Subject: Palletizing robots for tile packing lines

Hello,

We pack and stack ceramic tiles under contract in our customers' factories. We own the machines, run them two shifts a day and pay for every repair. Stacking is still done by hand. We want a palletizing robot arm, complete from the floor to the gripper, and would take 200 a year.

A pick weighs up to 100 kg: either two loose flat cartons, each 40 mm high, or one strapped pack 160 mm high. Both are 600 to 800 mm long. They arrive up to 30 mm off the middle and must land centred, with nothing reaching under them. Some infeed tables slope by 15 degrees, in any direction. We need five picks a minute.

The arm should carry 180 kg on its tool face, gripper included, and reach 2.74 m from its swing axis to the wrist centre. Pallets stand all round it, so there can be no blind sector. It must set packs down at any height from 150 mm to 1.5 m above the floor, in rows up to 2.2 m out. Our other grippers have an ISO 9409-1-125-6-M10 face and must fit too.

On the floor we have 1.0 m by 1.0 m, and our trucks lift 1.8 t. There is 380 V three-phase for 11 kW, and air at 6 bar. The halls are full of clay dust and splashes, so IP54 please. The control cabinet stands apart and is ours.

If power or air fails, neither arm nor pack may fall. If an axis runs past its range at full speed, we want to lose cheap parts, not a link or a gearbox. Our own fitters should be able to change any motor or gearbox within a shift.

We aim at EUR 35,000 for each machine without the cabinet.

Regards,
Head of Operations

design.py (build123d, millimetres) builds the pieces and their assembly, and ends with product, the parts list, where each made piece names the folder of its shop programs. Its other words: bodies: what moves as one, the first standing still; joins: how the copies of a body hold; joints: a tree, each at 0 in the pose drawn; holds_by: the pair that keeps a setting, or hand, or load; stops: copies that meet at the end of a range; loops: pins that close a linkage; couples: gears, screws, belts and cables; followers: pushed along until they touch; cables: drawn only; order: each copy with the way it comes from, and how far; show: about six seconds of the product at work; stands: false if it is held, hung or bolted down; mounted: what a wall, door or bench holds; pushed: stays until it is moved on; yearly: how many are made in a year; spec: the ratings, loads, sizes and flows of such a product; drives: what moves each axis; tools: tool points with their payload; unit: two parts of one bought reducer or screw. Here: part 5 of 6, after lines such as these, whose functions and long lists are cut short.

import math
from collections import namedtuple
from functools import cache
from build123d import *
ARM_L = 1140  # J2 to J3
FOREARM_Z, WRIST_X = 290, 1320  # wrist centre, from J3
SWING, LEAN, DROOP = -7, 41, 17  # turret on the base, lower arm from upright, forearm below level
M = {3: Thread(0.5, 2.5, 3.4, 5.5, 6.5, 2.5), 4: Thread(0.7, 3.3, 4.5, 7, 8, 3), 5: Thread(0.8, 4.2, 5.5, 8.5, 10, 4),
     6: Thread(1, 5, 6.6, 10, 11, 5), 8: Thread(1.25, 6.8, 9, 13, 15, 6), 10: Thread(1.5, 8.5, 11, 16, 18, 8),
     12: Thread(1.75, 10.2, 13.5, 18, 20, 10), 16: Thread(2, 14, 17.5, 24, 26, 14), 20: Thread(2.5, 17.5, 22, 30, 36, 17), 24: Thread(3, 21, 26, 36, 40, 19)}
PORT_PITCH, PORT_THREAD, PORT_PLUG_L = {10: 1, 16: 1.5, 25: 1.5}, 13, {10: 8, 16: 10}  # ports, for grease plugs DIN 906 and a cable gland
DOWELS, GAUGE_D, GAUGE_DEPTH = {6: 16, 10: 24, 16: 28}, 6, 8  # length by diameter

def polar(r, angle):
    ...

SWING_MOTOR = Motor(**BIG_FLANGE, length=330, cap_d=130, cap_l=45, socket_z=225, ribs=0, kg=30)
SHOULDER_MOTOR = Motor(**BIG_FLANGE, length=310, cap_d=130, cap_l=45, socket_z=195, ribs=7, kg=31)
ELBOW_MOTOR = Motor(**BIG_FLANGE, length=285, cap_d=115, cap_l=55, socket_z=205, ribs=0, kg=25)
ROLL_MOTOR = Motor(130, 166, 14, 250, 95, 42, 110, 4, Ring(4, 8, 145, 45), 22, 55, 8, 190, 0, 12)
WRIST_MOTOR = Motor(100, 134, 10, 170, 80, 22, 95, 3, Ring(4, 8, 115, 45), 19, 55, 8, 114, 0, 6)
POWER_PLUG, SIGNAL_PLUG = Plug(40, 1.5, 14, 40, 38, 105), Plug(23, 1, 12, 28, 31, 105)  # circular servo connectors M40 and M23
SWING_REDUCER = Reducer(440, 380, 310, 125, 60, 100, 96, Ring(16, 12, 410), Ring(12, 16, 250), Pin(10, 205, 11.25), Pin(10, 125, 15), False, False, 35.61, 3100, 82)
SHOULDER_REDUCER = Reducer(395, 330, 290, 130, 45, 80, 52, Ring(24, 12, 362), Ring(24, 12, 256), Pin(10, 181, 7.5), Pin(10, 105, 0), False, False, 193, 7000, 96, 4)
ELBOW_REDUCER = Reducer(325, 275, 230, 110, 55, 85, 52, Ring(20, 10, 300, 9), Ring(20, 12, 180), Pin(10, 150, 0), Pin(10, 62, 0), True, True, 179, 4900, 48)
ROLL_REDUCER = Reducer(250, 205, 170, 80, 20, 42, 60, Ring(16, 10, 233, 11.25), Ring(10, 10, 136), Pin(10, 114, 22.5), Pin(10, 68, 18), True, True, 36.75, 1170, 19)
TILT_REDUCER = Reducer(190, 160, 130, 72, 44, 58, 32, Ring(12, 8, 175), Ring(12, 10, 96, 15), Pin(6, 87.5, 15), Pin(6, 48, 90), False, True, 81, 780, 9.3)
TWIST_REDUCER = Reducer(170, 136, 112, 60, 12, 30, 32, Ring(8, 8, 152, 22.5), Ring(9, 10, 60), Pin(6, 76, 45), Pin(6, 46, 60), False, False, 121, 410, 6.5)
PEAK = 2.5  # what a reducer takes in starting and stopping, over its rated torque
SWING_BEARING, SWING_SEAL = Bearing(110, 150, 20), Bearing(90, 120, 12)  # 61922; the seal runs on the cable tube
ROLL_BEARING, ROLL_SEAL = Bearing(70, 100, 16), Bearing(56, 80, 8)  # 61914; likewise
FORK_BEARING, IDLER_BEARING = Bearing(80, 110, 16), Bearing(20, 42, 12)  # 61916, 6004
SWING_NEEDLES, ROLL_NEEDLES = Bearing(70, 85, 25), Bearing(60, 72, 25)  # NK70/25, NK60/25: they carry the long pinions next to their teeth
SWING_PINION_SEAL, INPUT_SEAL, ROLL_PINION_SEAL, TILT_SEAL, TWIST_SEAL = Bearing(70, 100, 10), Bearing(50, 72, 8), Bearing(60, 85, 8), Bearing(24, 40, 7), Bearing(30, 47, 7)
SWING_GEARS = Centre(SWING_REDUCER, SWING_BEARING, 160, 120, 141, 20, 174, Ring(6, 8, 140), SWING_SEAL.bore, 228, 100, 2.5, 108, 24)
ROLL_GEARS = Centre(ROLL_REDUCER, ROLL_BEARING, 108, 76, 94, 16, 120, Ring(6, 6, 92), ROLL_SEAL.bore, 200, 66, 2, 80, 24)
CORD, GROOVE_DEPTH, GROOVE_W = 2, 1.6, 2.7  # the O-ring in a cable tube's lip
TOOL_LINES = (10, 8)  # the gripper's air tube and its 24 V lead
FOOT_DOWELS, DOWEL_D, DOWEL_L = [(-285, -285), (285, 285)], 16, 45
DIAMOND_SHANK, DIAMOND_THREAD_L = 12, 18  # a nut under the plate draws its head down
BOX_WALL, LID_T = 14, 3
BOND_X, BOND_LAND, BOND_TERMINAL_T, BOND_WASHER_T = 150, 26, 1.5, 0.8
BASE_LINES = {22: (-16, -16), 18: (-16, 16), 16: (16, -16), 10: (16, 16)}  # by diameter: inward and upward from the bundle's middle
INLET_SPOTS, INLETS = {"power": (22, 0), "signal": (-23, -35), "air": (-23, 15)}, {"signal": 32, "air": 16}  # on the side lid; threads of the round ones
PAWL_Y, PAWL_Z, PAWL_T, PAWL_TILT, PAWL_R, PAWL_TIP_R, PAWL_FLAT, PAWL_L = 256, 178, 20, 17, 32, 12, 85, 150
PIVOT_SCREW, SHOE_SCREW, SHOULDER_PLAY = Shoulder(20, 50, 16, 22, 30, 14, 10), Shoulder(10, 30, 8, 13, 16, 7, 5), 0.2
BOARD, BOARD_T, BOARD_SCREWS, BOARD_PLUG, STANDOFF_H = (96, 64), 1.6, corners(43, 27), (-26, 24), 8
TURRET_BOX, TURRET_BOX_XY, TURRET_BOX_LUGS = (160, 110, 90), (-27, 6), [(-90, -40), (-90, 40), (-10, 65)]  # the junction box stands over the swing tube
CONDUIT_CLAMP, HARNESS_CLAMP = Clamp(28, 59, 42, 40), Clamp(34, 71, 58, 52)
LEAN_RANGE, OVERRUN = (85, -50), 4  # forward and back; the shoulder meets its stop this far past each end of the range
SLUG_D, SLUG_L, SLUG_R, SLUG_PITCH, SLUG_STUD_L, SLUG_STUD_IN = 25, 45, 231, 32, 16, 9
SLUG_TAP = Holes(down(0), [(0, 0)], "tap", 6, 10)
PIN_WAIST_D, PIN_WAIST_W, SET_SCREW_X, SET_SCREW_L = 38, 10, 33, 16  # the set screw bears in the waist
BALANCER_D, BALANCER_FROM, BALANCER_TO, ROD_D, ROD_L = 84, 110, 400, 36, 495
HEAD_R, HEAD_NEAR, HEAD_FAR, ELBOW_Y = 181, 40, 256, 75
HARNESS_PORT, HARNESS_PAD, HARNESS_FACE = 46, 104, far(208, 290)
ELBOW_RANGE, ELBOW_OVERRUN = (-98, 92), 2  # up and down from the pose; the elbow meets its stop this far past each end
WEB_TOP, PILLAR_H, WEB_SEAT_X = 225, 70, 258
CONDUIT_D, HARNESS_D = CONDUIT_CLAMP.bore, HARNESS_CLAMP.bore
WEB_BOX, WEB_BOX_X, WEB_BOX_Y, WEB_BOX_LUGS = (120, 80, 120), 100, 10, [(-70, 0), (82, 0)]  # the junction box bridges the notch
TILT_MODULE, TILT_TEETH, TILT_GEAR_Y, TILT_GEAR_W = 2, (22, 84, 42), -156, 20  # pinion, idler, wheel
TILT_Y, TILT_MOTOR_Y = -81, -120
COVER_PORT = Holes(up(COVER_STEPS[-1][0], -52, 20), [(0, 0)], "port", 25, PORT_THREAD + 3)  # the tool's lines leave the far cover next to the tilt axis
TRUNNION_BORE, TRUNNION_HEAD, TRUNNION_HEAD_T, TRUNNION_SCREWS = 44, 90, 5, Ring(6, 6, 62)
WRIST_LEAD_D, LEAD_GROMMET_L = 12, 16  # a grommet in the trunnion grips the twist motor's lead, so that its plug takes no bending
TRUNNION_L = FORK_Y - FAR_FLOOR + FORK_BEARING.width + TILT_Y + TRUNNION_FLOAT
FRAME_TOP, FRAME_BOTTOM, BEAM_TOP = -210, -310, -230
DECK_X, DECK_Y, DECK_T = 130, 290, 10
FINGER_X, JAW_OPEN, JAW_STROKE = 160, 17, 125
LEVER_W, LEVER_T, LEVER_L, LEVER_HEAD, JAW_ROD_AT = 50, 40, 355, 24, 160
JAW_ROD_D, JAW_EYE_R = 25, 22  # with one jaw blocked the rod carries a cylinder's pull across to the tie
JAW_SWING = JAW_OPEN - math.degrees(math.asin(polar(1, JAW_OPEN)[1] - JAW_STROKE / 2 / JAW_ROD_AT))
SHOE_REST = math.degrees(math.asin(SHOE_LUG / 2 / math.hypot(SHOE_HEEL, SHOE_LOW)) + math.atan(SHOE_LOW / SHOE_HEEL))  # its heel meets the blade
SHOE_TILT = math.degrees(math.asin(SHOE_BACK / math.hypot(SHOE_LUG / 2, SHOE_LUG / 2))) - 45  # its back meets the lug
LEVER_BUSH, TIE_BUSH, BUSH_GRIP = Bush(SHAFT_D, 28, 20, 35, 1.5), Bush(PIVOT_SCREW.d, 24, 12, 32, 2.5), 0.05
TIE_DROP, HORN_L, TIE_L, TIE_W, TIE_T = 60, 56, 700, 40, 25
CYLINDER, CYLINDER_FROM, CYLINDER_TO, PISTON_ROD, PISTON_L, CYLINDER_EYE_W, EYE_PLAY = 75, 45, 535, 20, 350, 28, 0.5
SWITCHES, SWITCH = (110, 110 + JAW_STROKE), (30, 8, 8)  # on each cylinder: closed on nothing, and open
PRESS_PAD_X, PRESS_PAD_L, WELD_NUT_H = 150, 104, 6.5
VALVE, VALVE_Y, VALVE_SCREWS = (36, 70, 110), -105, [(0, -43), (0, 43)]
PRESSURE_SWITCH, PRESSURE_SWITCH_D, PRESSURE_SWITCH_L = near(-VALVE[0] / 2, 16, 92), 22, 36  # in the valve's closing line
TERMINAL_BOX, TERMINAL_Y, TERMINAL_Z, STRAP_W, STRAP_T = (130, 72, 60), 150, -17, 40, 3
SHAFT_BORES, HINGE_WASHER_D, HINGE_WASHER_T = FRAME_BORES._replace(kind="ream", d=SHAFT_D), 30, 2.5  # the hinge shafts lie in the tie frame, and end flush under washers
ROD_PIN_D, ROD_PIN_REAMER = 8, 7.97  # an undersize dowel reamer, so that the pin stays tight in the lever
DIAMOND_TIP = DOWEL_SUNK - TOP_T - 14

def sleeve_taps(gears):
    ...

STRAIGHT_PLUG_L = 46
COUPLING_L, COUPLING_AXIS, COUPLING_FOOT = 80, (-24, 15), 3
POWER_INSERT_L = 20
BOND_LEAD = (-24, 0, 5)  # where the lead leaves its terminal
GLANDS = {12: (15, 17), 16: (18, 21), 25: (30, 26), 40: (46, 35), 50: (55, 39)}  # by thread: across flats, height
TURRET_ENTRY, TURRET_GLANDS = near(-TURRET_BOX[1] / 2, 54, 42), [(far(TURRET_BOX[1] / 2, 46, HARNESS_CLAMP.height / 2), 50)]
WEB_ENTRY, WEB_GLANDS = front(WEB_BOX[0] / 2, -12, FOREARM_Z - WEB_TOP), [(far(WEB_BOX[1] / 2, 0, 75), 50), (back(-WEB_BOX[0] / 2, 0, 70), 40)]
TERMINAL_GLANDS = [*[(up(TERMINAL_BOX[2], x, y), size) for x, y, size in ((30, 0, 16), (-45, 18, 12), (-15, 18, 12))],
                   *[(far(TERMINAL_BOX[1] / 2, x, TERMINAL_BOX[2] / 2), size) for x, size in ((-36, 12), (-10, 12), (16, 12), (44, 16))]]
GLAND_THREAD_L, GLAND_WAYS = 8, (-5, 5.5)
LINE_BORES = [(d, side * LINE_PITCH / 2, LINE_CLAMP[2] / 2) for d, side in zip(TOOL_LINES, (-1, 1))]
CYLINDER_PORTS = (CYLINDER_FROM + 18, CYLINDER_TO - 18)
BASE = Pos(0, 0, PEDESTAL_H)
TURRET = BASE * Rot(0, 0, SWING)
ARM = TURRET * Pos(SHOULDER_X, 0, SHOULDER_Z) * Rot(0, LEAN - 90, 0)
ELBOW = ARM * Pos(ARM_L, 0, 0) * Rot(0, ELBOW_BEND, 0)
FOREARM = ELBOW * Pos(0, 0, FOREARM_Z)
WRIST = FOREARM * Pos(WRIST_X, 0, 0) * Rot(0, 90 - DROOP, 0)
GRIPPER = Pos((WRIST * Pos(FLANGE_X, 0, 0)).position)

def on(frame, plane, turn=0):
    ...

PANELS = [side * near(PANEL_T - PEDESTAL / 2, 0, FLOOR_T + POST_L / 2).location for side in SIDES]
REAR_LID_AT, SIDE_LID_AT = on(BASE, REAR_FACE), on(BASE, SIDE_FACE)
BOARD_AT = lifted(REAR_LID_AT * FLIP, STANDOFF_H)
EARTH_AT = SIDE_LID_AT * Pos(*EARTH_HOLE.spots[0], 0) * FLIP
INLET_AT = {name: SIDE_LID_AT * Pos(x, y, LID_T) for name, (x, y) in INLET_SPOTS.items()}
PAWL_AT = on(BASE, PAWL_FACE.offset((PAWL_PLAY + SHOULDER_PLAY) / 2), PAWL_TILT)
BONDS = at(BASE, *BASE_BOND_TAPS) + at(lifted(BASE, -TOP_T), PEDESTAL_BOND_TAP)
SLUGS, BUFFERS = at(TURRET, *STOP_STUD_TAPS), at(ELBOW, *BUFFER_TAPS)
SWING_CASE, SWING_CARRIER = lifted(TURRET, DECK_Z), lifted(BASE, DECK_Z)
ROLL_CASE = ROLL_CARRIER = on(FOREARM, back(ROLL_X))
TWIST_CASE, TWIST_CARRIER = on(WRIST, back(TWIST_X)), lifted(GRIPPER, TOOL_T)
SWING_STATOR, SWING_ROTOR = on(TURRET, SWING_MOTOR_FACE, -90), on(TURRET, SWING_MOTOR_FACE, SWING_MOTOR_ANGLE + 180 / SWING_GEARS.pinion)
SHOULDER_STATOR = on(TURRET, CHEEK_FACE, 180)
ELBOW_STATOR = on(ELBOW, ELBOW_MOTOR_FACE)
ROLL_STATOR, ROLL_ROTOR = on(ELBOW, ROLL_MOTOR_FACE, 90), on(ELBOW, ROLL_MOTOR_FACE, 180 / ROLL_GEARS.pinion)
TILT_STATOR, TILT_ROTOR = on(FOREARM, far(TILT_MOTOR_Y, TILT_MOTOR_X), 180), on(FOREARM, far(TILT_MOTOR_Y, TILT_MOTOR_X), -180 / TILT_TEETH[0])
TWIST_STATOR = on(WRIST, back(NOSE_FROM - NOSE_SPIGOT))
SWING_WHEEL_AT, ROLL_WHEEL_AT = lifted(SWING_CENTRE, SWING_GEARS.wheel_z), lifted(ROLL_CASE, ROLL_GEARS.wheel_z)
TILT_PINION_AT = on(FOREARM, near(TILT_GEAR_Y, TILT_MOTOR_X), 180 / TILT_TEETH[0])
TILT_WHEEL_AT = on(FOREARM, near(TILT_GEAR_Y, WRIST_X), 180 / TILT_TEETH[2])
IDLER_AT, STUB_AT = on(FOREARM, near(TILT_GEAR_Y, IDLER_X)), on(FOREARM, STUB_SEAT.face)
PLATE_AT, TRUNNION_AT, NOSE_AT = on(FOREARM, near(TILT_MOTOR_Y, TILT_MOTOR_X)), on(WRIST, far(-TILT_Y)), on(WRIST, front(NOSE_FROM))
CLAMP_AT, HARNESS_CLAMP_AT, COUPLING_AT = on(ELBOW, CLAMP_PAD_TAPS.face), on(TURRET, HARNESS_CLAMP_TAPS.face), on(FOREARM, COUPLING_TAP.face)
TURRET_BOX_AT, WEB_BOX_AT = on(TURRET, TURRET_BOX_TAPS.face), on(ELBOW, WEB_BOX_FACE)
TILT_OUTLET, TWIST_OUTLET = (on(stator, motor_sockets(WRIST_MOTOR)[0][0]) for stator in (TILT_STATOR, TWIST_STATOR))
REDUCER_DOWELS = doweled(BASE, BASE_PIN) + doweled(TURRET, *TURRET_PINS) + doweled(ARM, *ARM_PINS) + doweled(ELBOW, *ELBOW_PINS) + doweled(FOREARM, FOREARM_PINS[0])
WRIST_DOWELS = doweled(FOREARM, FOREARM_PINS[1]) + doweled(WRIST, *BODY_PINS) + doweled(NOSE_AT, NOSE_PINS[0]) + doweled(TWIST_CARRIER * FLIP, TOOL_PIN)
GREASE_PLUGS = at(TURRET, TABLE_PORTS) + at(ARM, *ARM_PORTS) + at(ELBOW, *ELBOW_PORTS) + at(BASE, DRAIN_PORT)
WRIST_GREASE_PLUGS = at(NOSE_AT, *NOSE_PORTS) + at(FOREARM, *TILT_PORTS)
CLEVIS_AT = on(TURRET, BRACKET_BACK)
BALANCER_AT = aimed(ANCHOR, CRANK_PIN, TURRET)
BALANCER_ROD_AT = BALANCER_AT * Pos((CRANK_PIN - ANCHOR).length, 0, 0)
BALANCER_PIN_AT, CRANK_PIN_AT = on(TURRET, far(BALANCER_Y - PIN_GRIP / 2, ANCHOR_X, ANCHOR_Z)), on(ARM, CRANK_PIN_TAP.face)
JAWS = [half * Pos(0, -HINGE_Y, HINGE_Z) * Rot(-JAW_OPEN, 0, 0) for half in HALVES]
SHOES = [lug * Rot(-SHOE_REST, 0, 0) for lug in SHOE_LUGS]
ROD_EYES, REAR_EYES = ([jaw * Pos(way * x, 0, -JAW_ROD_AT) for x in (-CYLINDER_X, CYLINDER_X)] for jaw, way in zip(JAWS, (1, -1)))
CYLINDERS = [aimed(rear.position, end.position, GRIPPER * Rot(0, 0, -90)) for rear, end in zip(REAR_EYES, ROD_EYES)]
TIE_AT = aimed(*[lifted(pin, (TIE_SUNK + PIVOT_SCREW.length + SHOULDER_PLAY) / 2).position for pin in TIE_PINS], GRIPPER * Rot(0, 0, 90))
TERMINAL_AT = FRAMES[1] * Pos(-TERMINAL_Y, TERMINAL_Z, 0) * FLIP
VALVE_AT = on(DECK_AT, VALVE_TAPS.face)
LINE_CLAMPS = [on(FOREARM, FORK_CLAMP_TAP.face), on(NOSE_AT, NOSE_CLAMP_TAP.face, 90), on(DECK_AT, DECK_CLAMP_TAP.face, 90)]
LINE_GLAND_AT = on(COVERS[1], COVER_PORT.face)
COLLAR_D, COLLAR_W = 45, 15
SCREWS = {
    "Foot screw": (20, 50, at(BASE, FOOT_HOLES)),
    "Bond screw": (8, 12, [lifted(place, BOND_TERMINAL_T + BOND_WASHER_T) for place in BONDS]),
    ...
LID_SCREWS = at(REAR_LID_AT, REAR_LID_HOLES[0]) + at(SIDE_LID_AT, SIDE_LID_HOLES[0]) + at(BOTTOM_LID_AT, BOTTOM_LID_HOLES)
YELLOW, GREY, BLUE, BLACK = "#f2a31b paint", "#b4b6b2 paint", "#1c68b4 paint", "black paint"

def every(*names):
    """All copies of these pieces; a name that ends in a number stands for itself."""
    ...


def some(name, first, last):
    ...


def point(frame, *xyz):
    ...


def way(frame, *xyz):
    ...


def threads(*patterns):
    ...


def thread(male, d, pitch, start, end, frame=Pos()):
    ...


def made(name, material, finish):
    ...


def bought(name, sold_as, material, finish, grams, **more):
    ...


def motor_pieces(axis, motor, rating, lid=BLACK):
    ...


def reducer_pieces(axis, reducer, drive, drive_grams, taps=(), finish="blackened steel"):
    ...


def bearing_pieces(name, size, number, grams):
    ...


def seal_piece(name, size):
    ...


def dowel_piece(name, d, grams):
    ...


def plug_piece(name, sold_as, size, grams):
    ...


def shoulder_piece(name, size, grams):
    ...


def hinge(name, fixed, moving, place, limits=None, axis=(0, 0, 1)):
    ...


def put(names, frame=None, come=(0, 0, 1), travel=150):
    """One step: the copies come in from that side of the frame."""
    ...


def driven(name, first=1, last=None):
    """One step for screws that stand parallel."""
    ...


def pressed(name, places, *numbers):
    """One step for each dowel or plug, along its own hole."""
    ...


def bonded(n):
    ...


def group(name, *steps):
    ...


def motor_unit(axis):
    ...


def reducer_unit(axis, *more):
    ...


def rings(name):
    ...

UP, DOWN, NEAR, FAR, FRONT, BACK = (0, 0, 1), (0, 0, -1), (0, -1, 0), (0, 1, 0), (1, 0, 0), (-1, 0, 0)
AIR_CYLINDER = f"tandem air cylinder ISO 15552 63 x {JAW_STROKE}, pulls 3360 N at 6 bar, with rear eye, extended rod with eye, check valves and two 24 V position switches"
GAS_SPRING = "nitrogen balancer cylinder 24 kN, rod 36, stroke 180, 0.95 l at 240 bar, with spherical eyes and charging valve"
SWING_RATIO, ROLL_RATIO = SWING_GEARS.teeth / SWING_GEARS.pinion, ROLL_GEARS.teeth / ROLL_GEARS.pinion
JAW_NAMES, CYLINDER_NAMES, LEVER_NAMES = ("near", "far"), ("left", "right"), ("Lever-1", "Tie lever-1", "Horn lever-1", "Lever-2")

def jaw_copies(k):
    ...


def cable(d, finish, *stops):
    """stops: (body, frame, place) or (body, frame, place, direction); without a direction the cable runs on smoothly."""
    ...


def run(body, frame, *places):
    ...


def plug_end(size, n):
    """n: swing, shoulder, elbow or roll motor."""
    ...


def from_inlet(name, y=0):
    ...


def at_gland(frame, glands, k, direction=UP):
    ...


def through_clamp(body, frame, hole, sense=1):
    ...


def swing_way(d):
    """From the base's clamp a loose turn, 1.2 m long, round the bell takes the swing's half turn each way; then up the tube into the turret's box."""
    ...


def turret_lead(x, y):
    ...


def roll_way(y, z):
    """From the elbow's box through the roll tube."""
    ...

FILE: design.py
def tool_line(k, *end):
    """Inside forearm and far cover to the gland; a loop from there to the nose's clamp takes the tilt.
    Between that clamp and the deck's both lines are a preformed spiral round the neck, which guides it: five turns, four to six over the twist's range."""
    hole, side, rise = LINE_BORES[k], 2 * k - 1, k * COIL_PITCH / 2
    coil = [(*polar(COIL_R, 270 + angle), COIL_TOP + rise - COIL_PITCH * angle / 360, (*polar(1, angle), -0.05)) for angle in range(0, 1621, 60)]
    return cable(TOOL_LINES[k], RUBBER, *roll_way(-side, -1), *run("forearm", FOREARM, (1030, 78, -10 - 18 * k), (1120, 140, -10 - 20 * k, (1, 0.35, 0))),
                 *through_clamp("forearm", LINE_CLAMPS[0], hole), *run("forearm", LINE_GLAND_AT, *[(0, GLAND_WAYS[k], z, UP) for z in (-GLAND_THREAD_L, GLANDS[COVER_PORT.d][1])]),
                 *run("tilting body", WRIST, (85 - 5 * side, 300 - 7 * side, 5, (0.9, 0, 0.5)), (190 - 9 * side, 170, 70, (-0.15, -1, 0))), *through_clamp("tilting body", LINE_CLAMPS[1], hole),
                 *run("tilting body", GRIPPER, (*polar(96, 135), 36 + 1.6 * rise, (-0.7, -0.7, -0.7)), (*polar(90, 190), -30 + 1.6 * rise, (0.3, -1, -0.7))),
                 *run("gripper", GRIPPER, *coil, (-56 - 10 * k, 0, -190 + rise, (0, -1, -0.4))), *through_clamp("gripper", LINE_CLAMPS[2], hole, -1), *end)


def switch_lead(k, n, entry, *places):
    """From a cylinder's switch, with slack for its travel, to the terminal box."""
    return cable(4, RUBBER, (f"{CYLINDER_NAMES[k]} cylinder", CYLINDERS[k], (SWITCHES[n] + SWITCH[0] / 2, 0, CYLINDER / 2 + 1), FRONT),
                 *run("gripper", GRIPPER, *places), at_gland(TERMINAL_AT, TERMINAL_GLANDS, entry, DOWN))

def hoses(k):
    """From a cylinder's ports, in a loop outside the end frame, to the valve."""
    side, loops = 2 * k - 1, [[(158, 240, -72), (222, 215, -140), (222, 170, -270), (220, 90, -205), (180, 15, -105), (140, -70, -72), (66, VALVE_Y, -60, BACK), (22, VALVE_Y, VALVE_TOP, DOWN)],
                              [(162, -160, -70), (222, -215, -140), (222, -220, -300), (220, -130, -235), (185, -105, -108), (66, VALVE_Y - 13, -60, BACK), (22, VALVE_Y - 13, VALVE_TOP, DOWN)]]
    return [cable(12, RUBBER, (f"{CYLINDER_NAMES[k]} cylinder", CYLINDERS[k], (port, 0, CYLINDER / 2 + 16), UP),
                  *run("gripper", GRIPPER, *[(side * x, y, z, *[(side * u, v, w) for u, v, w in heading]) for x, y, z, *heading in loop]))
            for port, loop in zip(CYLINDER_PORTS, loops)]


RUBBER, LEAD_GREY, CONDUIT, EARTH = "black rubber", "#9a9a94 plastic", "#3a3a3c plastic", "#9cb82a plastic"
COIL_R, COIL_TOP, COIL_PITCH = 61, -72, 21
VALVE_TOP, SLACK_R, SLACK_Z = BEAM_TOP + DECK_T + 6 + VALVE[2], 220, 60
CLAMP_END = ("elbow housing", CLAMP_AT, (-15, 0, CONDUIT_CLAMP.height / 2), BACK)
# Rails, all from the cabinet, which is left out with its breakers and fuses. Through the power inlet: 380 V three-phase from six servo drives, and the earth.
# Swing, shoulder and elbow draw 17, 26 and 17 A rated and 43, 65 and 43 A at peak, through 70 A contacts and cores of 4, 6 and 4 mm2 (the 22 mm cable).
# Roll, tilt and twist draw 8, 7 and 7 A rated and 20 A at peak, through 40 A contacts and cores of 1.5 mm2 (the 18 mm cable).
# The earth goes from the inlet to a screw in the base and to the connector plate's, by a 10 mm2 strap from the foot to the pedestal,
# by a 6 mm2 core to both boxes, whose lugs bear on bare metal of turret and elbow housing, and in each power lead to its motor.
# Through the signal inlet: 24 V 1 A for each of the six brakes, 5 V 1.5 A and RS-485 for the six encoders, the motors' thermal protectors, 24 V 0.5 A for the valve and the gripper's five switches.
# The battery board gives the encoders 3.6 V 0.3 mA. The cabinet's two-channel stop circuit opens the drives' contactors and the brakes' 24 V. Air at 6 bar comes through the air inlet.
# Swing and shoulder motors: grey leads from the turret's box. Elbow and roll motors: single cores in the black conduit from the elbow's box, sleeved after its clamp.
# Tilt and twist motors: hybrid leads through the roll tube. Gripper: an air tube, and a ten-core lead to its terminal box; from there one lead each to the valve,
# the pressure switch and the four cylinder switches. The arm lifts only on "gripped": pressure up, and neither "open" nor "closed on nothing".
# The harness is clamped to the turret's table and swings in a loop beside the shoulder to a gland on the lower arm. Harness and conduit are each drawn as one cable
CABLES = [
    cable(22, RUBBER, from_inlet("power", 42), *run("base", BASE, (-262, 105, 85), (-215, 0, 85)), *swing_way(22)),
    cable(18, RUBBER, from_inlet("power", 0), *run("base", BASE, (-260, 122, 118), (-230, 72, 102), (-204, -20, 120)), *swing_way(18)),
    cable(16, RUBBER, from_inlet("signal"), *run("base", BASE, (-320, 142, 160), (-314, 120, 87), (-251, 66, 42), (-182, -10, 62)), *swing_way(16)),
    cable(10, "blue plastic", from_inlet("air"), *run("base", BASE, (-302, 138, 125), (-268, 70, 114), (-212, 42, 137), (-170, -20, 143)), *swing_way(10)),
    cable(5, LEAD_GREY, ("base", BOARD_AT, (*BOARD_PLUG, BOARD_T), UP), *run("base", BASE, (-328, 40, 102), (-330, 112, 114), (-339, 152, 150), (-340, 152, 200)), ("base", INLET_AT["signal"], (-10, -6, -14), UP)),
    cable(4, EARTH, ("base", INLET_AT["power"], (-12, 24, -POWER_INSERT_L), DOWN), ("base", SIDE_LID_AT, (2, 36, -32)), ("base", EARTH_AT, (23, 0, 16), DOWN), ("base", EARTH_AT, (16, 0, 3), BACK)),
    cable(6, EARTH, ("base", INLET_AT["power"], (14, 22, -POWER_INSERT_L), DOWN), *run("base", BASE, (-252, 138, 136), (-228, 116, 112), (-202, 105, 134)), ("base", BONDS[0], BOND_LEAD, FRONT)),
    cable(6, EARTH, ("base", BONDS[1], BOND_LEAD, BACK), *run("base", BASE, (BOND_X - 62, 366, 32)), ("base", BONDS[2], BOND_LEAD, FRONT)),
    cable(15, LEAD_GREY, turret_lead(1, 1), *run("turret", TURRET, (55, -135, 520), (80, -215, 620), (100, -250, 715)), plug_end(POWER_PLUG, 1)),
    cable(9, LEAD_GREY, turret_lead(-1, 1), *run("turret", TURRET, (36, -105, 510), (38, -140, 610), (60, -215, 720), (78, -242, 835)), plug_end(SIGNAL_PLUG, 1)),
    cable(17, LEAD_GREY, turret_lead(1, -1), *run("turret", TURRET, (55, -140, 470), (85, -215, 485), (116, -266, 520)), plug_end(POWER_PLUG, 2)),
    cable(9, LEAD_GREY, turret_lead(-1, -1), *run("turret", TURRET, (32, -140, 462), (65, -235, 480), (110, -325, 520), (145, -385, 525)), plug_end(SIGNAL_PLUG, 2)),
    cable(HARNESS_D, CONDUIT, at_gland(TURRET_BOX_AT, TURRET_GLANDS, 0), ("turret", HARNESS_CLAMP_AT, (0, 0, HARNESS_CLAMP.height / 2), FRONT), *run("turret", TURRET, (84, 280, 450, (0.34, 0.94, 0)), (160, 385, 515)),
          *run("lower arm", ARM, (175, 385, -25), (HARNESS_FACE.origin.X, 255, 0, NEAR), (HARNESS_FACE.origin.X, 200, 0, NEAR), (395, 95, 0, FRONT), (600, 165, 10), (850, 198, 25),
               (945, 186, 12), (1036, 160, 0, FRONT), (ARM_L, HEAD_FAR + 8, 0, FAR)), *run("elbow housing", ELBOW, (25, 385, 125, (0.2, 0, 1)), (75, 255, 275, (0.2, -1, 0.1))), at_gland(WEB_BOX_AT, WEB_GLANDS, 0, DOWN)),
    cable(CONDUIT_D, CONDUIT, at_gland(WEB_BOX_AT, WEB_GLANDS, 1), *run("elbow housing", ELBOW, (-80, -55, 225), (-45, -165, 170), (70, -205, 172), (250, -210, 180), (400, -205, 180, FRONT), (465, -200, 245, UP)),
          ("elbow housing", CLAMP_AT, (60, 0, CONDUIT_CLAMP.height / 2), BACK), CLAMP_END),
    cable(15, RUBBER, CLAMP_END, *run("elbow housing", ELBOW, (240, -215, 275), (150, -270, 185)), plug_end(POWER_PLUG, 3)),
    cable(8, RUBBER, CLAMP_END, *run("elbow housing", ELBOW, (235, -230, 280), (120, -360, 185)), plug_end(SIGNAL_PLUG, 3)),
    cable(11, RUBBER, CLAMP_END, *run("elbow housing", ELBOW, (262, -192, 290), (205, -182, 215)), plug_end(POWER_PLUG, 4)),
    cable(8, RUBBER, CLAMP_END, *run("elbow housing", ELBOW, (250, -192, 295), (140, -185, 235)), plug_end(SIGNAL_PLUG, 4)),
    cable(WRIST_LEAD_D, RUBBER, *roll_way(-1, 1), ("forearm", TILT_OUTLET, (0, 0, STRAIGHT_PLUG_L), DOWN)),
    cable(WRIST_LEAD_D, RUBBER, *roll_way(1, 1), *run("forearm", FOREARM, (948, 49, 16), (1026, 76, 10), (1074, 121, 29)), ("forearm", COUPLING_AT, (-COUPLING_L / 2, *COUPLING_AXIS), FRONT)),
    cable(WRIST_LEAD_D, RUBBER, ("forearm", COUPLING_AT, (COUPLING_L / 2, *COUPLING_AXIS), FRONT), *run("forearm", FOREARM, (1325, 152, 66), (1396, 158, -20, DOWN), (1358, 164, -72, BACK), (WRIST_X, 168, -36, UP)),
          *run("tilting body", TRUNNION_AT, (0, 0, TRUNNION_L, DOWN), (0, 0, TRUNNION_L - LEAD_GROMMET_L, DOWN)), ("tilting body", TWIST_OUTLET, (0, 0, STRAIGHT_PLUG_L), DOWN)),
    tool_line(0, *run("gripper", GRIPPER, (-46, -150, -180), (-24, -190, -102, (0.2, 0, 1)), (-10, -147, -56, (0.2, 1, 0)), (0, VALVE_Y, VALVE_TOP, DOWN))),
    tool_line(1, *run("gripper", GRIPPER, (-69, -118, -170, UP), (-80, -75, -124), (-94, 10, -100), (-72, 92, -48)), at_gland(TERMINAL_AT, TERMINAL_GLANDS, 0, DOWN)),
    switch_lead(0, 0, 3, (-140, 205, -122)), switch_lead(0, 1, 4, (-140, 108, -126, BACK), (-160, 145, -112)),
    switch_lead(1, 0, 1, (75, 210, -135), (-40, 195, -80)), switch_lead(1, 1, 2, (80, 108, -128, BACK), (-40, 155, -80)),
    cable(4, RUBBER, ("gripper", on(VALVE_AT, PRESSURE_SWITCH), (0, 0, PRESSURE_SWITCH_L), UP), *run("gripper", GRIPPER, (-25, -200, -128, BACK), (-88, -140, -124), (-104, -20, -122), (-148, 110, -104)),
          at_gland(TERMINAL_AT, TERMINAL_GLANDS, 5, DOWN)),
    cable(6, RUBBER, at_gland(TERMINAL_AT, TERMINAL_GLANDS, 6), *run("gripper", GRIPPER, (-150, 70, -104), (-118, -30, -104), (-74, VALVE_Y + 4, -108), (-VALVE[1] / 2, VALVE_Y, -120, FRONT))),
    *hoses(0), *hoses(1),
]
product = {
    "name": "Six-axis tile palletizing robot",
    "yearly": 200,
    "pieces": {
        **made("Floor plate", "mild steel S235", "#dddbd2 paint"), **made("Top plate", "mild steel S235", "#dddbd2 paint"),
        **made("Corner post", "mild steel S235", "#dddbd2 paint"), **made("Middle post", "mild steel S235", "#dddbd2 paint"), **made("Panel", "steel DC01", BLUE),
        **made("Base", "cast iron", YELLOW), **made("Battery lid", "mild steel S235", YELLOW), **made("Connector plate", "mild steel S235", YELLOW), **made("Battery board", "FR4", "green plastic"),
        **made("Swing tube", "mild steel S235", "zinc steel"), **made("Roll tube", "mild steel S235", "zinc steel"),
        **{k: v for name in ("Swing wheel", "Swing pinion", "Roll wheel", "Roll pinion", "Tilt pinion", "Tilt idler", "Tilt wheel") for k, v in made(name, "case-hardening steel 16MnCr5", "ground steel").items()},
        **{k: v for name in ("Turret", "Balancer bracket", "Clevis", "Lower arm", "Elbow housing", "Tilting body") for k, v in made(name, "ductile iron", YELLOW).items()},
        **made("Balancer pin", "alloy steel 42CrMo4", "ground steel"), **made("Crank pin", "alloy steel 42CrMo4", "ground steel"), **made("Arm lid", "mild steel S235", YELLOW),
        **made("Hub lid", "mild steel S235", YELLOW), **made("Stop pawl", "structural steel S355", "zinc steel"), **made("Bottom lid", "mild steel S235", YELLOW),
        **made("Stop block", "steel C45", "blackened steel"), **made("Crush slug", "aluminium 1050-H14", "aluminium"), **made("Far wrist cover", "aluminium A356", YELLOW),
        **made("Stop buffer", "aluminium 1050-H14", "aluminium"),
        **made("Forearm", "aluminium A356", YELLOW), **made("Wrist cover", "aluminium A356", YELLOW), **made("Tilt motor plate", "aluminium 6061-T6", "aluminium"),
        **made("Idler stub", "steel C45", "blackened steel"), **made("Trunnion", "steel C45", "blackened steel"), **made("Nose", "aluminium 7075-T6", YELLOW), **made("Tool flange", "alloy steel 42CrMo4", "blackened steel"),
        **made("Neck flange", "structural steel S355", GREY), **made("Neck tube", "structural steel S355", BLACK),
        **{k: v for name in ("Deck", "End frame", "Tie frame") for k, v in made(name, "structural steel S355", GREY).items()},
        **{k: v for name in ("Side tube", "Middle tube", "Shoe lug") for k, v in made(name, "mild steel S235", GREY).items()},
        **made("Hinge shaft", "alloy steel 42CrMo4", "zinc steel"), **made("Jaw rod", "alloy steel 42CrMo4", "zinc steel"),
        **{k: v for name in ("Lever", "Tie lever", "Horn lever", "Tie", "Shoe") for k, v in made(name, "aluminium 6061-T6", "aluminium").items()},
        **made("Blade", "structural steel S355", GREY), **made("Grip pad", "rubber NBR", "black rubber"),
        **motor_pieces("Swing", SWING_MOTOR, "5.5 kW 35 N m, 3000 rpm at most"), **motor_pieces("Shoulder", SHOULDER_MOTOR, "7.5 kW 48 N m, 3000 rpm at most"),
        **motor_pieces("Elbow", ELBOW_MOTOR, "5.5 kW 35 N m, 3000 rpm at most"),
        **motor_pieces("Roll", ROLL_MOTOR, "2.5 kW 12 N m, 3000 rpm at most", "aluminium"),
        **{k: v for axis in ("Tilt", "Twist") for k, v in motor_pieces(axis, WRIST_MOTOR, "2 kW 6.4 N m, 5000 rpm at most").items()},
        **reducer_pieces("Swing", SWING_REDUCER, "centre gear", 3200, threads(sleeve_taps(SWING_GEARS))), **reducer_pieces("Shoulder", SHOULDER_REDUCER, "input gear", 1500, finish=YELLOW),
        **reducer_pieces("Elbow", ELBOW_REDUCER, "input gear", 830), **reducer_pieces("Roll", ROLL_REDUCER, "centre gear", 1100, threads(sleeve_taps(ROLL_GEARS))),
        **reducer_pieces("Tilt", TILT_REDUCER, "input shaft", 430, [thread(False, 8, 1.25, TILT_Y - TILT_GEAR_Y + TILT_GEAR_W - 1, TILT_Y - TILT_GEAR_Y + TILT_GEAR_W - 21)]),
        **reducer_pieces("Twist", TWIST_REDUCER, "input gear", 170, finish=YELLOW),
        **bearing_pieces("Swing", SWING_BEARING, 61922, 900), **bearing_pieces("Roll", ROLL_BEARING, 61914, 350), **bearing_pieces("Fork", FORK_BEARING, 61916, 390), **bearing_pieces("Idler", IDLER_BEARING, 6004, 70),
        **{k: v for axis, size, grams in (("Swing", SWING_NEEDLES, 260), ("Roll", ROLL_NEEDLES, 180))
           for k, v in bought(f"{axis} needle bearing", f"needle bearing NK{size.bore}/{size.width}, {size.bore} x {size.od} x {size.width}", "bearing steel", "ground steel", grams).items()},
        **bought("Idler circlip", "bore circlip DIN 472 42 x 1.75, groove 44.5 x 1.85", "spring steel", "blackened steel", 5, flexible=True),
        "Swing O-ring": {"bought": f"ORING {SWING_GEARS.o_ring}x{CORD}"}, "Roll O-ring": {"bought": f"ORING {ROLL_GEARS.o_ring}x{CORD}"},
        **seal_piece("Swing seal", SWING_SEAL), **seal_piece("Swing pinion seal", SWING_PINION_SEAL), **seal_piece("Input seal", INPUT_SEAL), **seal_piece("Roll seal", ROLL_SEAL),
        **seal_piece("Roll pinion seal", ROLL_PINION_SEAL), **seal_piece("Tilt seal", TILT_SEAL), **seal_piece("Twist seal", TWIST_SEAL),
        **bought("Balancer cylinder", GAS_SPRING, "steel", BLACK, 9000), **bought("Balancer rod", GAS_SPRING, "steel", "chrome", 4600),
        "Pin set screw": {"bought": f"ISO4026 M8x{SET_SCREW_L}", "finish": "blackened steel"},
        **plug_piece("Motor plug", "angled servo power plug M40, keyed, 630 V 70 A, 4 poles and 4 for brake and protector", POWER_PLUG, 420),
        **plug_piece("Encoder plug", "angled signal plug M23, keyed, 17 poles, 60 V", SIGNAL_PLUG, 180),
        **plug_piece("Wrist plug", "straight hybrid servo plug M23, keyed, 630 V 30 A", SIGNAL_PLUG, 80),
        **bought("Twist coupling", "hybrid servo plug and socket M23 in line, keyed, 630 V 30 A, with foot", "zinc", "nickel", 190),
        **bought("Power inlet", "bulkhead power socket size 24B, keyed, 630 V, with three 3-pole 70 A modules, three 4-pole 40 A modules and earth", "aluminium", "#8e9294 paint", 520),
        **{k: v for name, kind in (("signal", "bulkhead signal socket M32, 55 poles, 60 V 3 A, keyed"), ("air", "bulkhead push-in fitting M16 for 10 mm tube"))
           for d in [INLETS[name]] for k, v in {**bought(f"{name.capitalize()} inlet", kind, "brass", "nickel", d * d / 6, threads=[thread(True, d, 1.5, 0, -14)]),
                                                   **bought(f"{name.capitalize()} inlet nut", f"lock nut M{d} x 1.5", "brass", "nickel", d / 2, threads=[thread(False, d, 1.5, 0, 6)])}.items()},
        **bought("Standoff", "hexagon standoff M3 x 8, male and female", "brass", "brass", 2, threads=[thread(True, 3, 0.5, 0, -LID_T), thread(False, 3, 0.5, STANDOFF_H, 1)]),
        **{k: v for name, d in (("Grease plug", 16), ("Wrist grease plug", 10))
           for k, v in bought(name, f"socket plug DIN 906 M{d} x {PORT_PITCH[d]}", "steel", "zinc steel", d * d / 20, threads=[thread(True, d, PORT_PITCH[d], -1, -1 - PORT_PLUG_L[d])]).items()},
        **bought("Earth terminal", "crimp ring terminal M5 for 6 mm2", "copper", "tin", 2), "Earth nut": {"bought": "ISO4032 M5"},
        "Earth washer": {"bought": "toothed lock washer DIN 6798 A 5.3", "material": "spring steel", "finish": "zinc steel"},
        **bought("Pillar", f"hexagon standoff M6 x {PILLAR_H}, male and female", "steel", "zinc steel", 45, threads=[thread(True, 6, 1, 0, -10), thread(False, 6, 1, PILLAR_H, PILLAR_H - 14)]),
        **{k: v for name, (w, d, h) in (("Turret box", TURRET_BOX), ("Elbow box", WEB_BOX))
           for k, v in bought(name, f"harness junction box {w} x {d} x {h}, IP65, with glands, cable entry frames, keyed plugs and earth terminal", "aluminium", BLACK, 1400).items()},
        **bought("Terminal box", "terminal box {} x {} x {}, IP65, with mounting strap, glands and 24 V terminals".format(*TERMINAL_BOX), "PC", "#d4d5d0 plastic", 350),
        **bought("Harness gland", f"flanged cable gland M50 for a {HARNESS_D} mm harness", "aluminium", "nickel", 220),
        **bought("Harness clamp", f"pipe clamp DIN 3015-1 group 5, {HARNESS_D} mm", "PA6", "#55574f plastic", 100),
        **bought("Base clamp", "four-way cable clamp block for {}, {}, {} and {} mm".format(*BASE_LINES), "PA6", "#55574f plastic", 140),
        **bought("Line clamp", "twin clamp DIN 3015-3 group 1, {} and {} mm".format(*TOOL_LINES), "PA6", "black plastic", 28),
        **bought("Line gland", "cable gland M25 x 1.5, IP68, with a two-hole insert for {} and {} mm".format(*TOOL_LINES), "brass", "nickel", 60, threads=[thread(True, COVER_PORT.d, 1.5, 0, -GLAND_THREAD_L)]),
        **bought("Earth bond terminal", "crimp ring terminal M8 for 10 mm2", "copper", "tin", 6), "Slug stud": {"bought": f"ISO4026 M{SLUG_TAP.d}x{SLUG_STUD_L}"},
        "Bond washer": {"bought": "toothed lock washer DIN 6798 A 8.4", "material": "spring steel", "finish": "zinc steel"},
        **bought("Diamond pin", f"diamond locating pin {DOWEL_D}, hardened, with a fitted shank and thread M{DIAMOND_SHANK}", "steel", "ground steel", 55,
                 threads=[thread(True, DIAMOND_SHANK, M[DIAMOND_SHANK].pitch, DIAMOND_TIP + DIAMOND_THREAD_L, DIAMOND_TIP)]), "Diamond pin nut": {"bought": f"ISO4032 M{DIAMOND_SHANK}"},
        **bought("Lead grommet", f"slit rubber strain-relief grommet {TRUNNION_BORE} x {LEAD_GROMMET_L} for a {WRIST_LEAD_D} mm lead", "rubber", "black rubber", 26),
        **bought("Grommet", "rubber grommet for a 44 mm hole, 3 mm panel", "rubber", "black rubber", 12), **bought("Conduit clamp", f"pipe clamp DIN 3015-1 group 4, {CONDUIT_D} mm", "PA6", "#55574f plastic", 70),
        **bought("Gear washer", "hardened shaft end washer M8, 8.4 x 26 x 4", "steel", "zinc steel", 15),
        "Foot dowel": {"bought": f"ISO2338 {DOWEL_D}x{DOWEL_L}"}, "Bracket dowel": {"bought": f"ISO2338 {DOWEL_D}x{DOWELS[DOWEL_D]}"}, **dowel_piece("Bracket diamond pin", DOWEL_D, 37), "Tool dowel": {"bought": "ISO2338 10x24"},
        **dowel_piece("Reducer dowel", 10, 12), **dowel_piece("Wrist dowel", 6, 3), **bought("Rod pin", f"hardened dowel pin {ROD_PIN_D} m6 x {LEVER_T}, steel, ISO 8734", "hardened steel, 60 HRC", "ground steel", 16),
        **bought("Hinge washer", f"large washer ISO7093 M10, {HINGE_WASHER_D} x {HINGE_WASHER_T}, 300 HV", "steel", "zinc steel", 12),
        **bought("Tie bush", f"flanged sintered bronze bush 20 x 24 x {TIE_BUSH.length}, bore E7", "sintered bronze", "bronze", 20),
        **bought("Lever bush", "flanged composite bush 25 x 28 x 21.5, flange 35", "mild steel strip with sintered bronze and PTFE lining", "tin-plated steel", 24),
        **bought("Clamp collar", f"slit clamp collar {JAW_ROD_D} x {COLLAR_D} x {COLLAR_W}", "steel", "blackened steel", 125),
        **bought("Air cylinder", AIR_CYLINDER, "aluminium", BLACK, 4200), **bought("Piston rod", AIR_CYLINDER, "steel", "chrome", 1300),
        **shoulder_piece("Pivot screw", PIVOT_SCREW, 175), **shoulder_piece("Shoe screw", SHOE_SCREW, 33),
        **bought("Press pad", f"rubber-tipped thrust pad 48 x {PRESS_PAD_L}, stud M8", "steel", "#5a2a22 plastic", 180, threads=[thread(True, 8, 1.25, 0, -12)]),
        **bought("Weld nut", "hexagon weld nut DIN 929 M8", "mild steel S235", GREY, 6, threads=[thread(False, 8, 1.25, 0, WELD_NUT_H)]),
        **bought("Air valve", "pneumatic solenoid valve 5/2, G1/4, 24 V DC 3 W, two coils, with Y fittings, silencers and a pressure switch", "aluminium", "#6d6f70 paint", 510),
        "Panel screw": {"bought": "ISO7380 M6x10"}, "Lid screw": {"bought": "ISO7380 M5x10"},
        **{name: {"bought": f"ISO4762 M{size}x{length}", "finish": "blackened steel"} for name, (size, length, _) in SCREWS.items()},
    },
    "bodies": {
        "base": every("Floor plate"),
        "stop pawl": every("Stop pawl"),
        "turret": every("Turret", "Swing reducer case", "Swing main bearing", "Swing case screw", "Swing bearing outer", "Swing seal", *some("Grease plug", 1, 2), "Turret box", *some("Box screw", 1, 3),
                        "Harness clamp", "Harness clamp screw", "Stop block", "Stop block screw", "Crush slug", *some("Slug stud", 1, 4), "Blanking screw", "Table screw", *some("Reducer dowel", 2, 3), "Swing needle bearing", "Swing pinion seal", "Swing motor", "Swing brake",
                        "Swing encoder", "Swing motor screw", "Shoulder reducer carrier", "Shoulder carrier screw", "Input seal-1", "Shoulder motor", "Shoulder brake", "Shoulder encoder",
                        "Shoulder motor screw", *some("Motor plug", 1, 2), *some("Encoder plug", 1, 2), "Balancer bracket", "Bracket dowel", "Bracket diamond pin", "Bracket screw", "Clevis", "Clevis screw", "Balancer pin-1", "Pin set screw-1"),
        "swing centre gear": every("Swing centre gear", "Swing wheel", "Swing wheel screw", "Swing bearing inner"),
        "swing rotor": every("Swing rotor", "Swing pinion", "Swing pinion screw"),
        "shoulder rotor": every("Shoulder rotor", "Shoulder input gear", "Shoulder input screw"),
        "balancer": every("Balancer cylinder"), "balancer rod": every("Balancer rod"),
        "lower arm": every("Lower arm", "Shoulder reducer case", "Shoulder main bearing", "Shoulder case screw", "Crank pin", "Crank pin screw", *some("Grease plug", 3, 6),
                           *some("Reducer dowel", 4, 5), "Harness gland", "Gland screw", "Boss screw", "Hub lid", "Arm lid", "Arm lid screw", "Grommet", "Elbow reducer carrier", "Elbow carrier screw"),
        "elbow housing": every("Elbow housing", "Elbow reducer case", "Elbow main bearing", "Elbow case screw", "Input seal-2", "Elbow motor", "Elbow brake", "Elbow encoder", "Elbow motor screw",
                               "Conduit clamp", "Clamp screw", "Roll reducer case", "Roll main bearing", "Roll case screw", "Roll bearing outer", "Roll seal", "Roll pinion seal", "Roll motor",
                               "Roll brake", "Roll encoder", "Roll motor screw", *some("Motor plug", 3, 4), *some("Encoder plug", 3, 4), *some("Grease plug", 7, 9),
                               "Roll bore screw", "Roll web screw", "Roll needle bearing", *some("Reducer dowel", 6, 7), "Pillar", "Elbow box", *some("Box screw", 4, 5), "Stop buffer", *some("Slug stud", 5, 6)),
        "elbow rotor": every("Elbow rotor", "Elbow input gear", "Elbow input screw"),
        "roll centre gear": every("Roll centre gear", "Roll wheel", "Roll wheel screw", "Roll bearing inner"),
        "roll rotor": every("Roll rotor", "Roll pinion", "Roll pinion screw"),
        "forearm": every("Forearm", "Roll reducer carrier", "Roll carrier screw", "Roll tube", "Wrist cover", "Cover screw", "Tilt motor plate", "Plate screw", "Tilt motor", "Tilt brake", "Tilt encoder",
                         "Tilt motor screw", "Wrist plug-1", "Idler stub", "Idler bearing inner", "Gear washer-3", "Idler screw", "Tilt reducer case", "Tilt main bearing", "Tilt case screw", "Fork bearing outer",
                         "Roll O-ring", "Reducer dowel-8", "Wrist dowel-1", "Tilt seal", *some("Wrist grease plug", 3, 4), "Twist coupling", "Coupling screw",
                         "Far wrist cover", "Line gland", "Line clamp-1", "Fork clamp screw"),
        "tilt rotor": every("Tilt rotor", "Tilt pinion", "Gear washer-1", "Gear screw-1"),
        "tilt idler": every("Tilt idler", "Idler bearing outer", "Idler circlip"),
        "tilt input": every("Tilt input shaft", "Tilt wheel", "Gear washer-2", "Gear screw-2"),
        "tilting body": every("Tilting body", "Tilt reducer carrier", "Tilt carrier screw", "Trunnion", "Trunnion screw", "Lead grommet", "Fork bearing inner", "Nose", *some("Wrist grease plug", 1, 2), "Twist seal", "Twist motor", "Twist brake",
                              "Twist encoder", "Twist motor screw", *some("Wrist dowel", 2, 4), "Twist reducer case", "Twist main bearing", "Twist case screw", "Wrist plug-2", "Line clamp-2", "Line clamp screw-1"),
        "twist rotor": every("Twist rotor", "Twist input gear", "Twist input screw"),
        "gripper": every("Tool flange", "Twist reducer carrier", "Flange screw", "Tool dowel", "Neck flange", "Neck screw", "Neck tube", "Deck", "End frame", "Tie frame", "Side tube", "Middle tube", "Wrist dowel-5",
                         "Hinge shaft", "Hinge washer", "Hinge screw", "Terminal box", "Strap screw", "Weld nut", "Press pad", "Air valve", "Valve screw", "Line clamp-3", "Line clamp screw-2"),
        **{f"{side} jaw": jaw_copies(k) for k, side in enumerate(JAW_NAMES)},
        **{f"{side} cylinder": [f"Air cylinder-{k + 1}"] for k, side in enumerate(CYLINDER_NAMES)},
        **{f"{side} piston": [f"Piston rod-{k + 1}"] for k, side in enumerate(CYLINDER_NAMES)},
        "tie": every("Tie", "Tie bush"),
        **{f"shoe {n}": [f"Shoe-{n}", f"Shoe screw-{n}", f"Grip pad-{n}"] for n in range(1, 5)},
    },

    "joins": [
        # MAG fillet welds
        *[[post, plate, "weld"] for post in every("Corner post", "Middle post") for plate in every("Floor plate", "Top plate")],
        *[[tube, frame, "weld"] for tube in every("Side tube", "Middle tube") for frame in every("End frame", "Tie frame")],
        *[["Deck-1", other, "weld"] for other in every("Middle tube", "Neck tube")], ["Neck flange-1", "Neck tube-1", "weld"],
        *[[f"Weld nut-{k + 1}", f"Side tube-{k // 2 + 1}", "weld"] for k in range(4)], *[[f"Shoe lug-{n}", f"Blade-{n}", "weld"] for n in range(1, 5)],
        *[[pin, "Top plate-1", "press"] for pin in every("Foot dowel")], ["Lead grommet-1", "Trunnion-1", "press"], *[[pin, "Turret-1", "press"] for pin in every("Bracket dowel", "Bracket diamond pin")], ["Tool dowel-1", "Tool flange-1", "press"],
        *[[seal, "Turret-1", "press"] for seal in every("Swing seal", "Swing pinion seal", "Input seal-1", "Swing needle bearing")],
        *[[seal, "Elbow housing-1", "press"] for seal in every("Roll seal", "Roll pinion seal", "Input seal-2", "Roll needle bearing")],
        *[[f"Reducer dowel-{n}", f"{name}-1", "press"] for n, name in enumerate(("Base", "Turret", "Turret", "Lower arm", "Lower arm", "Elbow housing", "Elbow housing", "Forearm"), 1)],
        *[[f"Wrist dowel-{n}", f"{name}-1", "press"] for n, name in enumerate(("Forearm", "Tilting body", "Tilting body", "Nose", "Tool flange"), 1)],
        ["Swing bearing inner-1", "Swing centre gear-1", "press"], ["Roll bearing inner-1", "Roll centre gear-1", "press"], ["Twist seal-1", "Nose-1", "press"],
        ["Idler bearing outer-1", "Tilt idler-1", "press"], ["Fork bearing outer-1", "Forearm-1", "press"], ["Tilt seal-1", "Tilt motor plate-1", "press"],
        *[[f"Lever bush-{k + 1}", LEVER_NAMES[k // 2], "press"] for k in range(8)], *[[f"Rod pin-{k + 1}", lever, "press"] for k, lever in enumerate(LEVER_NAMES)],
        *[[bush, "Tie-1", "press"] for bush in every("Tie bush")], *[[f"Grip pad-{n}", f"Shoe-{n}", "glue"] for n in range(1, 5)],
        *[[f"Clamp collar-{k + 1}", f"Jaw rod-{k // 2 + 1}", "clamp"] for k in range(4)],
    ],
    "joints": [
        hinge("swing", "base", "turret", SWING_CASE, [-180 - SWING, 180 - SWING]),
        hinge("shoulder", "turret", "lower arm", ARM, [end - LEAN for end in sorted(LEAN_RANGE)], FAR),
        hinge("elbow", "lower arm", "elbow housing", ELBOW, list(ELBOW_RANGE), FAR),
        hinge("roll", "elbow housing", "forearm", ROLL_CASE, [-180, 180]),
        hinge("tilt", "forearm", "tilting body", WRIST, [-115 - 90 + DROOP, 115 - 90 + DROOP], FAR),
        hinge("twist", "tilting body", "gripper", TWIST_CARRIER, [-360, 360]),
        hinge("swing centre gear", "turret", "swing centre gear", SWING_WHEEL_AT), hinge("swing rotor", "turret", "swing rotor", SWING_ROTOR),
        hinge("shoulder rotor", "turret", "shoulder rotor", SHOULDER_STATOR, axis=DOWN), hinge("elbow rotor", "elbow housing", "elbow rotor", ELBOW_STATOR),
        hinge("roll centre gear", "elbow housing", "roll centre gear", ROLL_WHEEL_AT), hinge("roll rotor", "elbow housing", "roll rotor", ROLL_ROTOR),
        hinge("tilt input", "forearm", "tilt input", TILT_WHEEL_AT), hinge("tilt idler", "forearm", "tilt idler", IDLER_AT), hinge("tilt rotor", "forearm", "tilt rotor", TILT_PINION_AT),
        hinge("twist rotor", "tilting body", "twist rotor", TWIST_STATOR),
        hinge("balancer swing", "turret", "balancer", BALANCER_AT, [-22, 9], FAR),
        {"name": "balancer stroke", "type": "slide", "on": "balancer", "moves": "balancer rod", "at": point(BALANCER_AT, BALANCER_TO, 0, 0), "axis": way(BALANCER_AT, *FRONT), "range": [-142, 38]},
        {**hinge("stop pawl", "base", "stop pawl", PAWL_AT, [-2 * PAWL_TILT, 0]), "holds_by": "load"},
        *[hinge(f"{side} jaw", "gripper", f"{side} jaw", JAWS[k], [0, round(JAW_SWING + k, 1)], FRONT) for k, side in enumerate(JAW_NAMES)],
        hinge("tie", "near jaw", "tie", TIE_AT, [-22, 0], NEAR),
        *[joint for k, side in enumerate(CYLINDER_NAMES) for joint in (
            hinge(f"{side} cylinder", "far jaw", f"{side} cylinder", CYLINDERS[k], [0, 23.5], FAR),
            {"name": f"{side} grip", "type": "slide", "on": f"{side} cylinder", "moves": f"{side} piston", "at": point(CYLINDERS[k], CYLINDER_TO, 0, 0), "axis": way(CYLINDERS[k], *BACK), "range": [0, JAW_STROKE]})],
        *[{**hinge(f"shoe {k + 1}", f"{JAW_NAMES[k // 2]} jaw", f"shoe {k + 1}", shoe, [0, round(SHOE_REST + SHOE_TILT, 1)], FRONT), "holds_by": "load"} for k, shoe in enumerate(SHOES)],
    ],
    "stops": [{"joint": "stop pawl", "at": end, "between": ["Stop pawl-1", "Base-1"]} for end in (0, -2 * PAWL_TILT)],
    "followers": [{"joint": "stop pawl", "between": ["Stop pawl-1", "Turret-1"], "pushed": True}],
    "loops": [{"between": ["balancer rod", "lower arm"], "at": point(BALANCER_ROD_AT, 0, 0, 0), "axis": way(TURRET, *FAR)},
              {"between": ["tie", "far jaw"], "at": point(TIE_AT, TIE_L, 0, 0), "axis": [1, 0, 0]},
              *[{"between": [f"{side} piston", "near jaw"], "at": point(ROD_EYES[k], 0, 0, 0), "axis": [1, 0, 0]} for k, side in enumerate(CYLINDER_NAMES)]],
    "couples": [
        {"follows": "swing centre gear", "drive": "swing", "ratio": SWING_REDUCER.ratio, "between": ["Swing centre gear-1", "Swing reducer carrier-1"], "unit": True},
        {"follows": "swing rotor", "drive": "swing centre gear", "ratio": -SWING_RATIO, "between": ["Swing pinion-1", "Swing wheel-1"]},
        {"follows": "shoulder rotor", "drive": "shoulder", "ratio": -SHOULDER_REDUCER.ratio, "between": ["Shoulder input gear-1", "Shoulder reducer case-1"], "unit": True},
        {"follows": "elbow rotor", "drive": "elbow", "ratio": ELBOW_REDUCER.ratio, "between": ["Elbow input gear-1", "Elbow reducer carrier-1"], "unit": True},
        {"follows": "roll centre gear", "drive": "roll", "ratio": -ROLL_REDUCER.ratio, "between": ["Roll centre gear-1", "Roll reducer carrier-1"], "unit": True},
        {"follows": "roll rotor", "drive": "roll centre gear", "ratio": -ROLL_RATIO, "between": ["Roll pinion-1", "Roll wheel-1"]},
        {"follows": "tilt input", "drive": "tilt", "ratio": -TILT_REDUCER.ratio, "between": ["Tilt input shaft-1", "Tilt reducer carrier-1"], "unit": True},
        {"follows": "tilt idler", "drive": "tilt input", "ratio": -TILT_TEETH[2] / TILT_TEETH[1], "between": ["Tilt idler-1", "Tilt wheel-1"]},
        {"follows": "tilt rotor", "drive": "tilt idler", "ratio": -TILT_TEETH[1] / TILT_TEETH[0], "between": ["Tilt pinion-1", "Tilt idler-1"]},
        {"follows": "twist rotor", "drive": "twist", "ratio": TWIST_REDUCER.ratio, "between": ["Twist input gear-1", "Twist reducer carrier-1"], "unit": True},
    ],
    # rated: the reducer's rating, which each motor reaches through its gearing at 0.8 efficiency.
    # The 180 kg on the flange include the gripper. With them at full stretch the elbow holds 4400 N m, and the shoulder 6500 at most over what the balancer gives (5000 at full lean).
    # The controller ramps the axes so that weight and acceleration together stay under 1.4 g at the wrist: with the rated load the elbow takes 0.7 s to its full speed.
    # Tilting moments on the main bearings: roll 2700 N m at rest and 3800 at 1.4 g, of 3900 allowed; shoulder 7450 from the balancer after a fast reach and 7000 from the swing's peak, of 15000.
    # An emergency stop at peak torque gives the roll 6200, of twice the allowance for a moment.
    # One valve works both cylinders, so the jaws are one axis. The arm works behind a fence whose gates lie in the stop circuit.
    "drives": [*[{"joint": axis.lower(), "by": [f"{axis} motor-1", f"{axis} rotor-1"], "rated": reducer.rated, "peak": PEAK * reducer.rated, "speed": speed, "brake": True}
                 for axis, reducer, speed in (("Swing", SWING_REDUCER, 100), ("Shoulder", SHOULDER_REDUCER, 90), ("Elbow", ELBOW_REDUCER, 100), ("Roll", ROLL_REDUCER, 140),
                                              ("Tilt", TILT_REDUCER, 140), ("Twist", TWIST_REDUCER, 200))],
               {"joint": "left grip", "by": ["Air cylinder-1", "Piston rod-1"], "rated": 3360, "peak": 3360, "speed": 250}],
    "tools": [{"on": "Tool flange-1", "at": point(GRIPPER, 0, 0, 0), "payload_kg": 180}],
    "cables": CABLES,
    "order": [
        put("Floor plate"), put(["Corner post", "Middle post"], BASE), put("Top plate", BASE), put(["Foot dowel", "Diamond pin"], BASE, travel=45), put("Diamond pin nut", BASE, DOWN, 20),
        *[step for k, panel in enumerate(PANELS) for step in (put(f"Panel-{k + 1}", panel, travel=20), put(some("Panel screw", 9 * k + 1, 9 * k + 9), panel, travel=15))],
        group("swing tube", put("Swing tube"), put("Swing O-ring", BASE, DOWN, 10)),
        group("swing gear", put("Swing centre gear"), put("Swing wheel", BASE), driven("Swing wheel screw"), put(rings("Swing"), BASE, travel=30)),
        group("swing unit", put(reducer_unit("Swing")), put("@swing gear", BASE, travel=40), put("@swing tube", BASE, DOWN, 250)),
        group("base", put("Base"), put("Reducer dowel-1", BASE, travel=15), put("Stop pawl", BASE, FAR, 30), put("Pivot screw-3", BASE, FAR, 60), put("Grease plug-10", BASE, FAR, 15)),
        group("swing", put("Turret"), put("Swing seal", BASE, DOWN), put("Reducer dowel-2", BASE, DOWN, 60), driven("Blanking screw", 1, 1), put("@swing unit", BASE, DOWN, 200),
              driven("Swing case screw"), put("@base", BASE, DOWN), driven("Swing carrier screw"), *bonded(1), put("Base clamp", BASE, DOWN, 170), driven("Base clamp screw"),
              put("Bottom lid", BASE, DOWN, 20), put(some("Lid screw", 9, len(LID_SCREWS)), BASE, DOWN, 15)),
        put("@swing", BASE), driven("Foot screw"), *bonded(2), *bonded(3), put("Swing needle bearing", BASE, travel=170),
        put(["Swing pinion seal", *some("Grease plug", 1, 2), "Bracket dowel", "Bracket diamond pin"], BASE, travel=30), driven("Table screw"),
        group("stop block", put("Stop block"), *pressed("Slug stud", SLUGS, 1, 2, 3, 4), *pressed("Crush slug", SLUGS, 1, 2, 3, 4)), put("@stop block", BASE, travel=30), driven("Stop block screw"),
        {"put": ["Turret box-1"], "path": [[0, 0, 8], way(TURRET, -25, 25, 0), [0, 0, 150]]}, driven("Box screw", 1, 3), put("Harness clamp", BASE, travel=30), driven("Harness clamp screw"),
        put("Balancer bracket", BASE, travel=30), driven("Bracket screw"), driven("Blanking screw", 2, 2), put("Input seal-1", TURRET, NEAR, 30), put("Reducer dowel-3", TURRET, FAR, 80),
        group("lower arm", put("Lower arm"), put(some("Reducer dowel", 4, 5), ARM, NEAR, 50), put(reducer_unit("Shoulder"), ARM, NEAR), driven("Shoulder case screw"),
              put(some("Grease plug", 3, 6), ARM, FAR, 170), put(["Hub lid", "Harness gland"], ARM, FAR, 40), driven("Arm lid screw", 7), driven("Gland screw"), driven("Boss screw")),
        {"put": ["@lower arm"], "path": [way(TURRET, 0, 70, 0), [0, 0, 500]]}, driven("Shoulder carrier screw"),
        group("shoulder motor", put(motor_unit("Shoulder")), put("Shoulder input gear", SHOULDER_STATOR, DOWN, 90), driven("Shoulder input screw")),
        put("@shoulder motor", SHOULDER_STATOR, travel=170), driven("Shoulder motor screw"),
        group("swing motor", put(motor_unit("Swing")), put("Swing pinion", BASE, DOWN, 90), driven("Swing pinion screw")), put("@swing motor", BASE, travel=240), driven("Swing motor screw"),
        put(["Balancer cylinder", "Balancer rod"], BALANCER_AT, BACK, 760), put("Crank pin", CRANK_PIN_AT, travel=90), driven("Crank pin screw"),
        put("Clevis", CLEVIS_AT, travel=100), driven("Clevis screw"), put("Balancer pin-1", TURRET, NEAR, 110), put("Pin set screw", CLEVIS_AT, travel=20),
        put(reducer_unit("Elbow"), ARM, NEAR), driven("Elbow carrier screw"),
        group("elbow housing", put("Elbow housing"), put("Input seal-2", ELBOW, NEAR, 30), put("Roll seal", ELBOW, FRONT),
              *pressed("Grease plug", GREASE_PLUGS, 7, 8, 9), *pressed("Reducer dowel", REDUCER_DOWELS, 6, 7),
              *pressed("Slug stud", SLUGS + BUFFERS, 5, 6), *pressed("Stop buffer", BUFFERS, 1, 2)),
        put("@elbow housing", ELBOW, NEAR), driven("Elbow case screw"),
        group("twist motor", put(motor_unit("Twist")), put("Twist input gear", TWIST_STATOR, DOWN, 70), driven("Twist input screw")),
        group("nose", put("Nose"), *pressed("Wrist grease plug", WRIST_GREASE_PLUGS, 1, 2), *pressed("Wrist dowel", WRIST_DOWELS, 4),
              put("Twist seal", WRIST, BACK, 30), put("@twist motor", WRIST, BACK, 100), driven("Twist motor screw")),
        group("tool flange", put("Tool flange"), *pressed("Wrist dowel", WRIST_DOWELS, 5)),
        group("tilting body", put("Tilting body"), *pressed("Wrist dowel", WRIST_DOWELS, 3), put("@nose", WRIST, FRONT, 220), put(reducer_unit("Twist"), WRIST, FRONT, 60), driven("Twist case screw"),
              put("@tool flange", WRIST, FRONT, 20), driven("Flange screw")),
        group("tilt motor", put("Tilt motor plate"), put("Tilt seal", TILT_STATOR, travel=20), put(motor_unit("Tilt"), TILT_STATOR, travel=70), driven("Tilt motor screw")),
        group("idler", put("Tilt idler"), put(rings("Idler"), IDLER_AT, DOWN, 20), put("Idler circlip", IDLER_AT, DOWN, 10), put("Idler stub", IDLER_AT, DOWN, 30)),
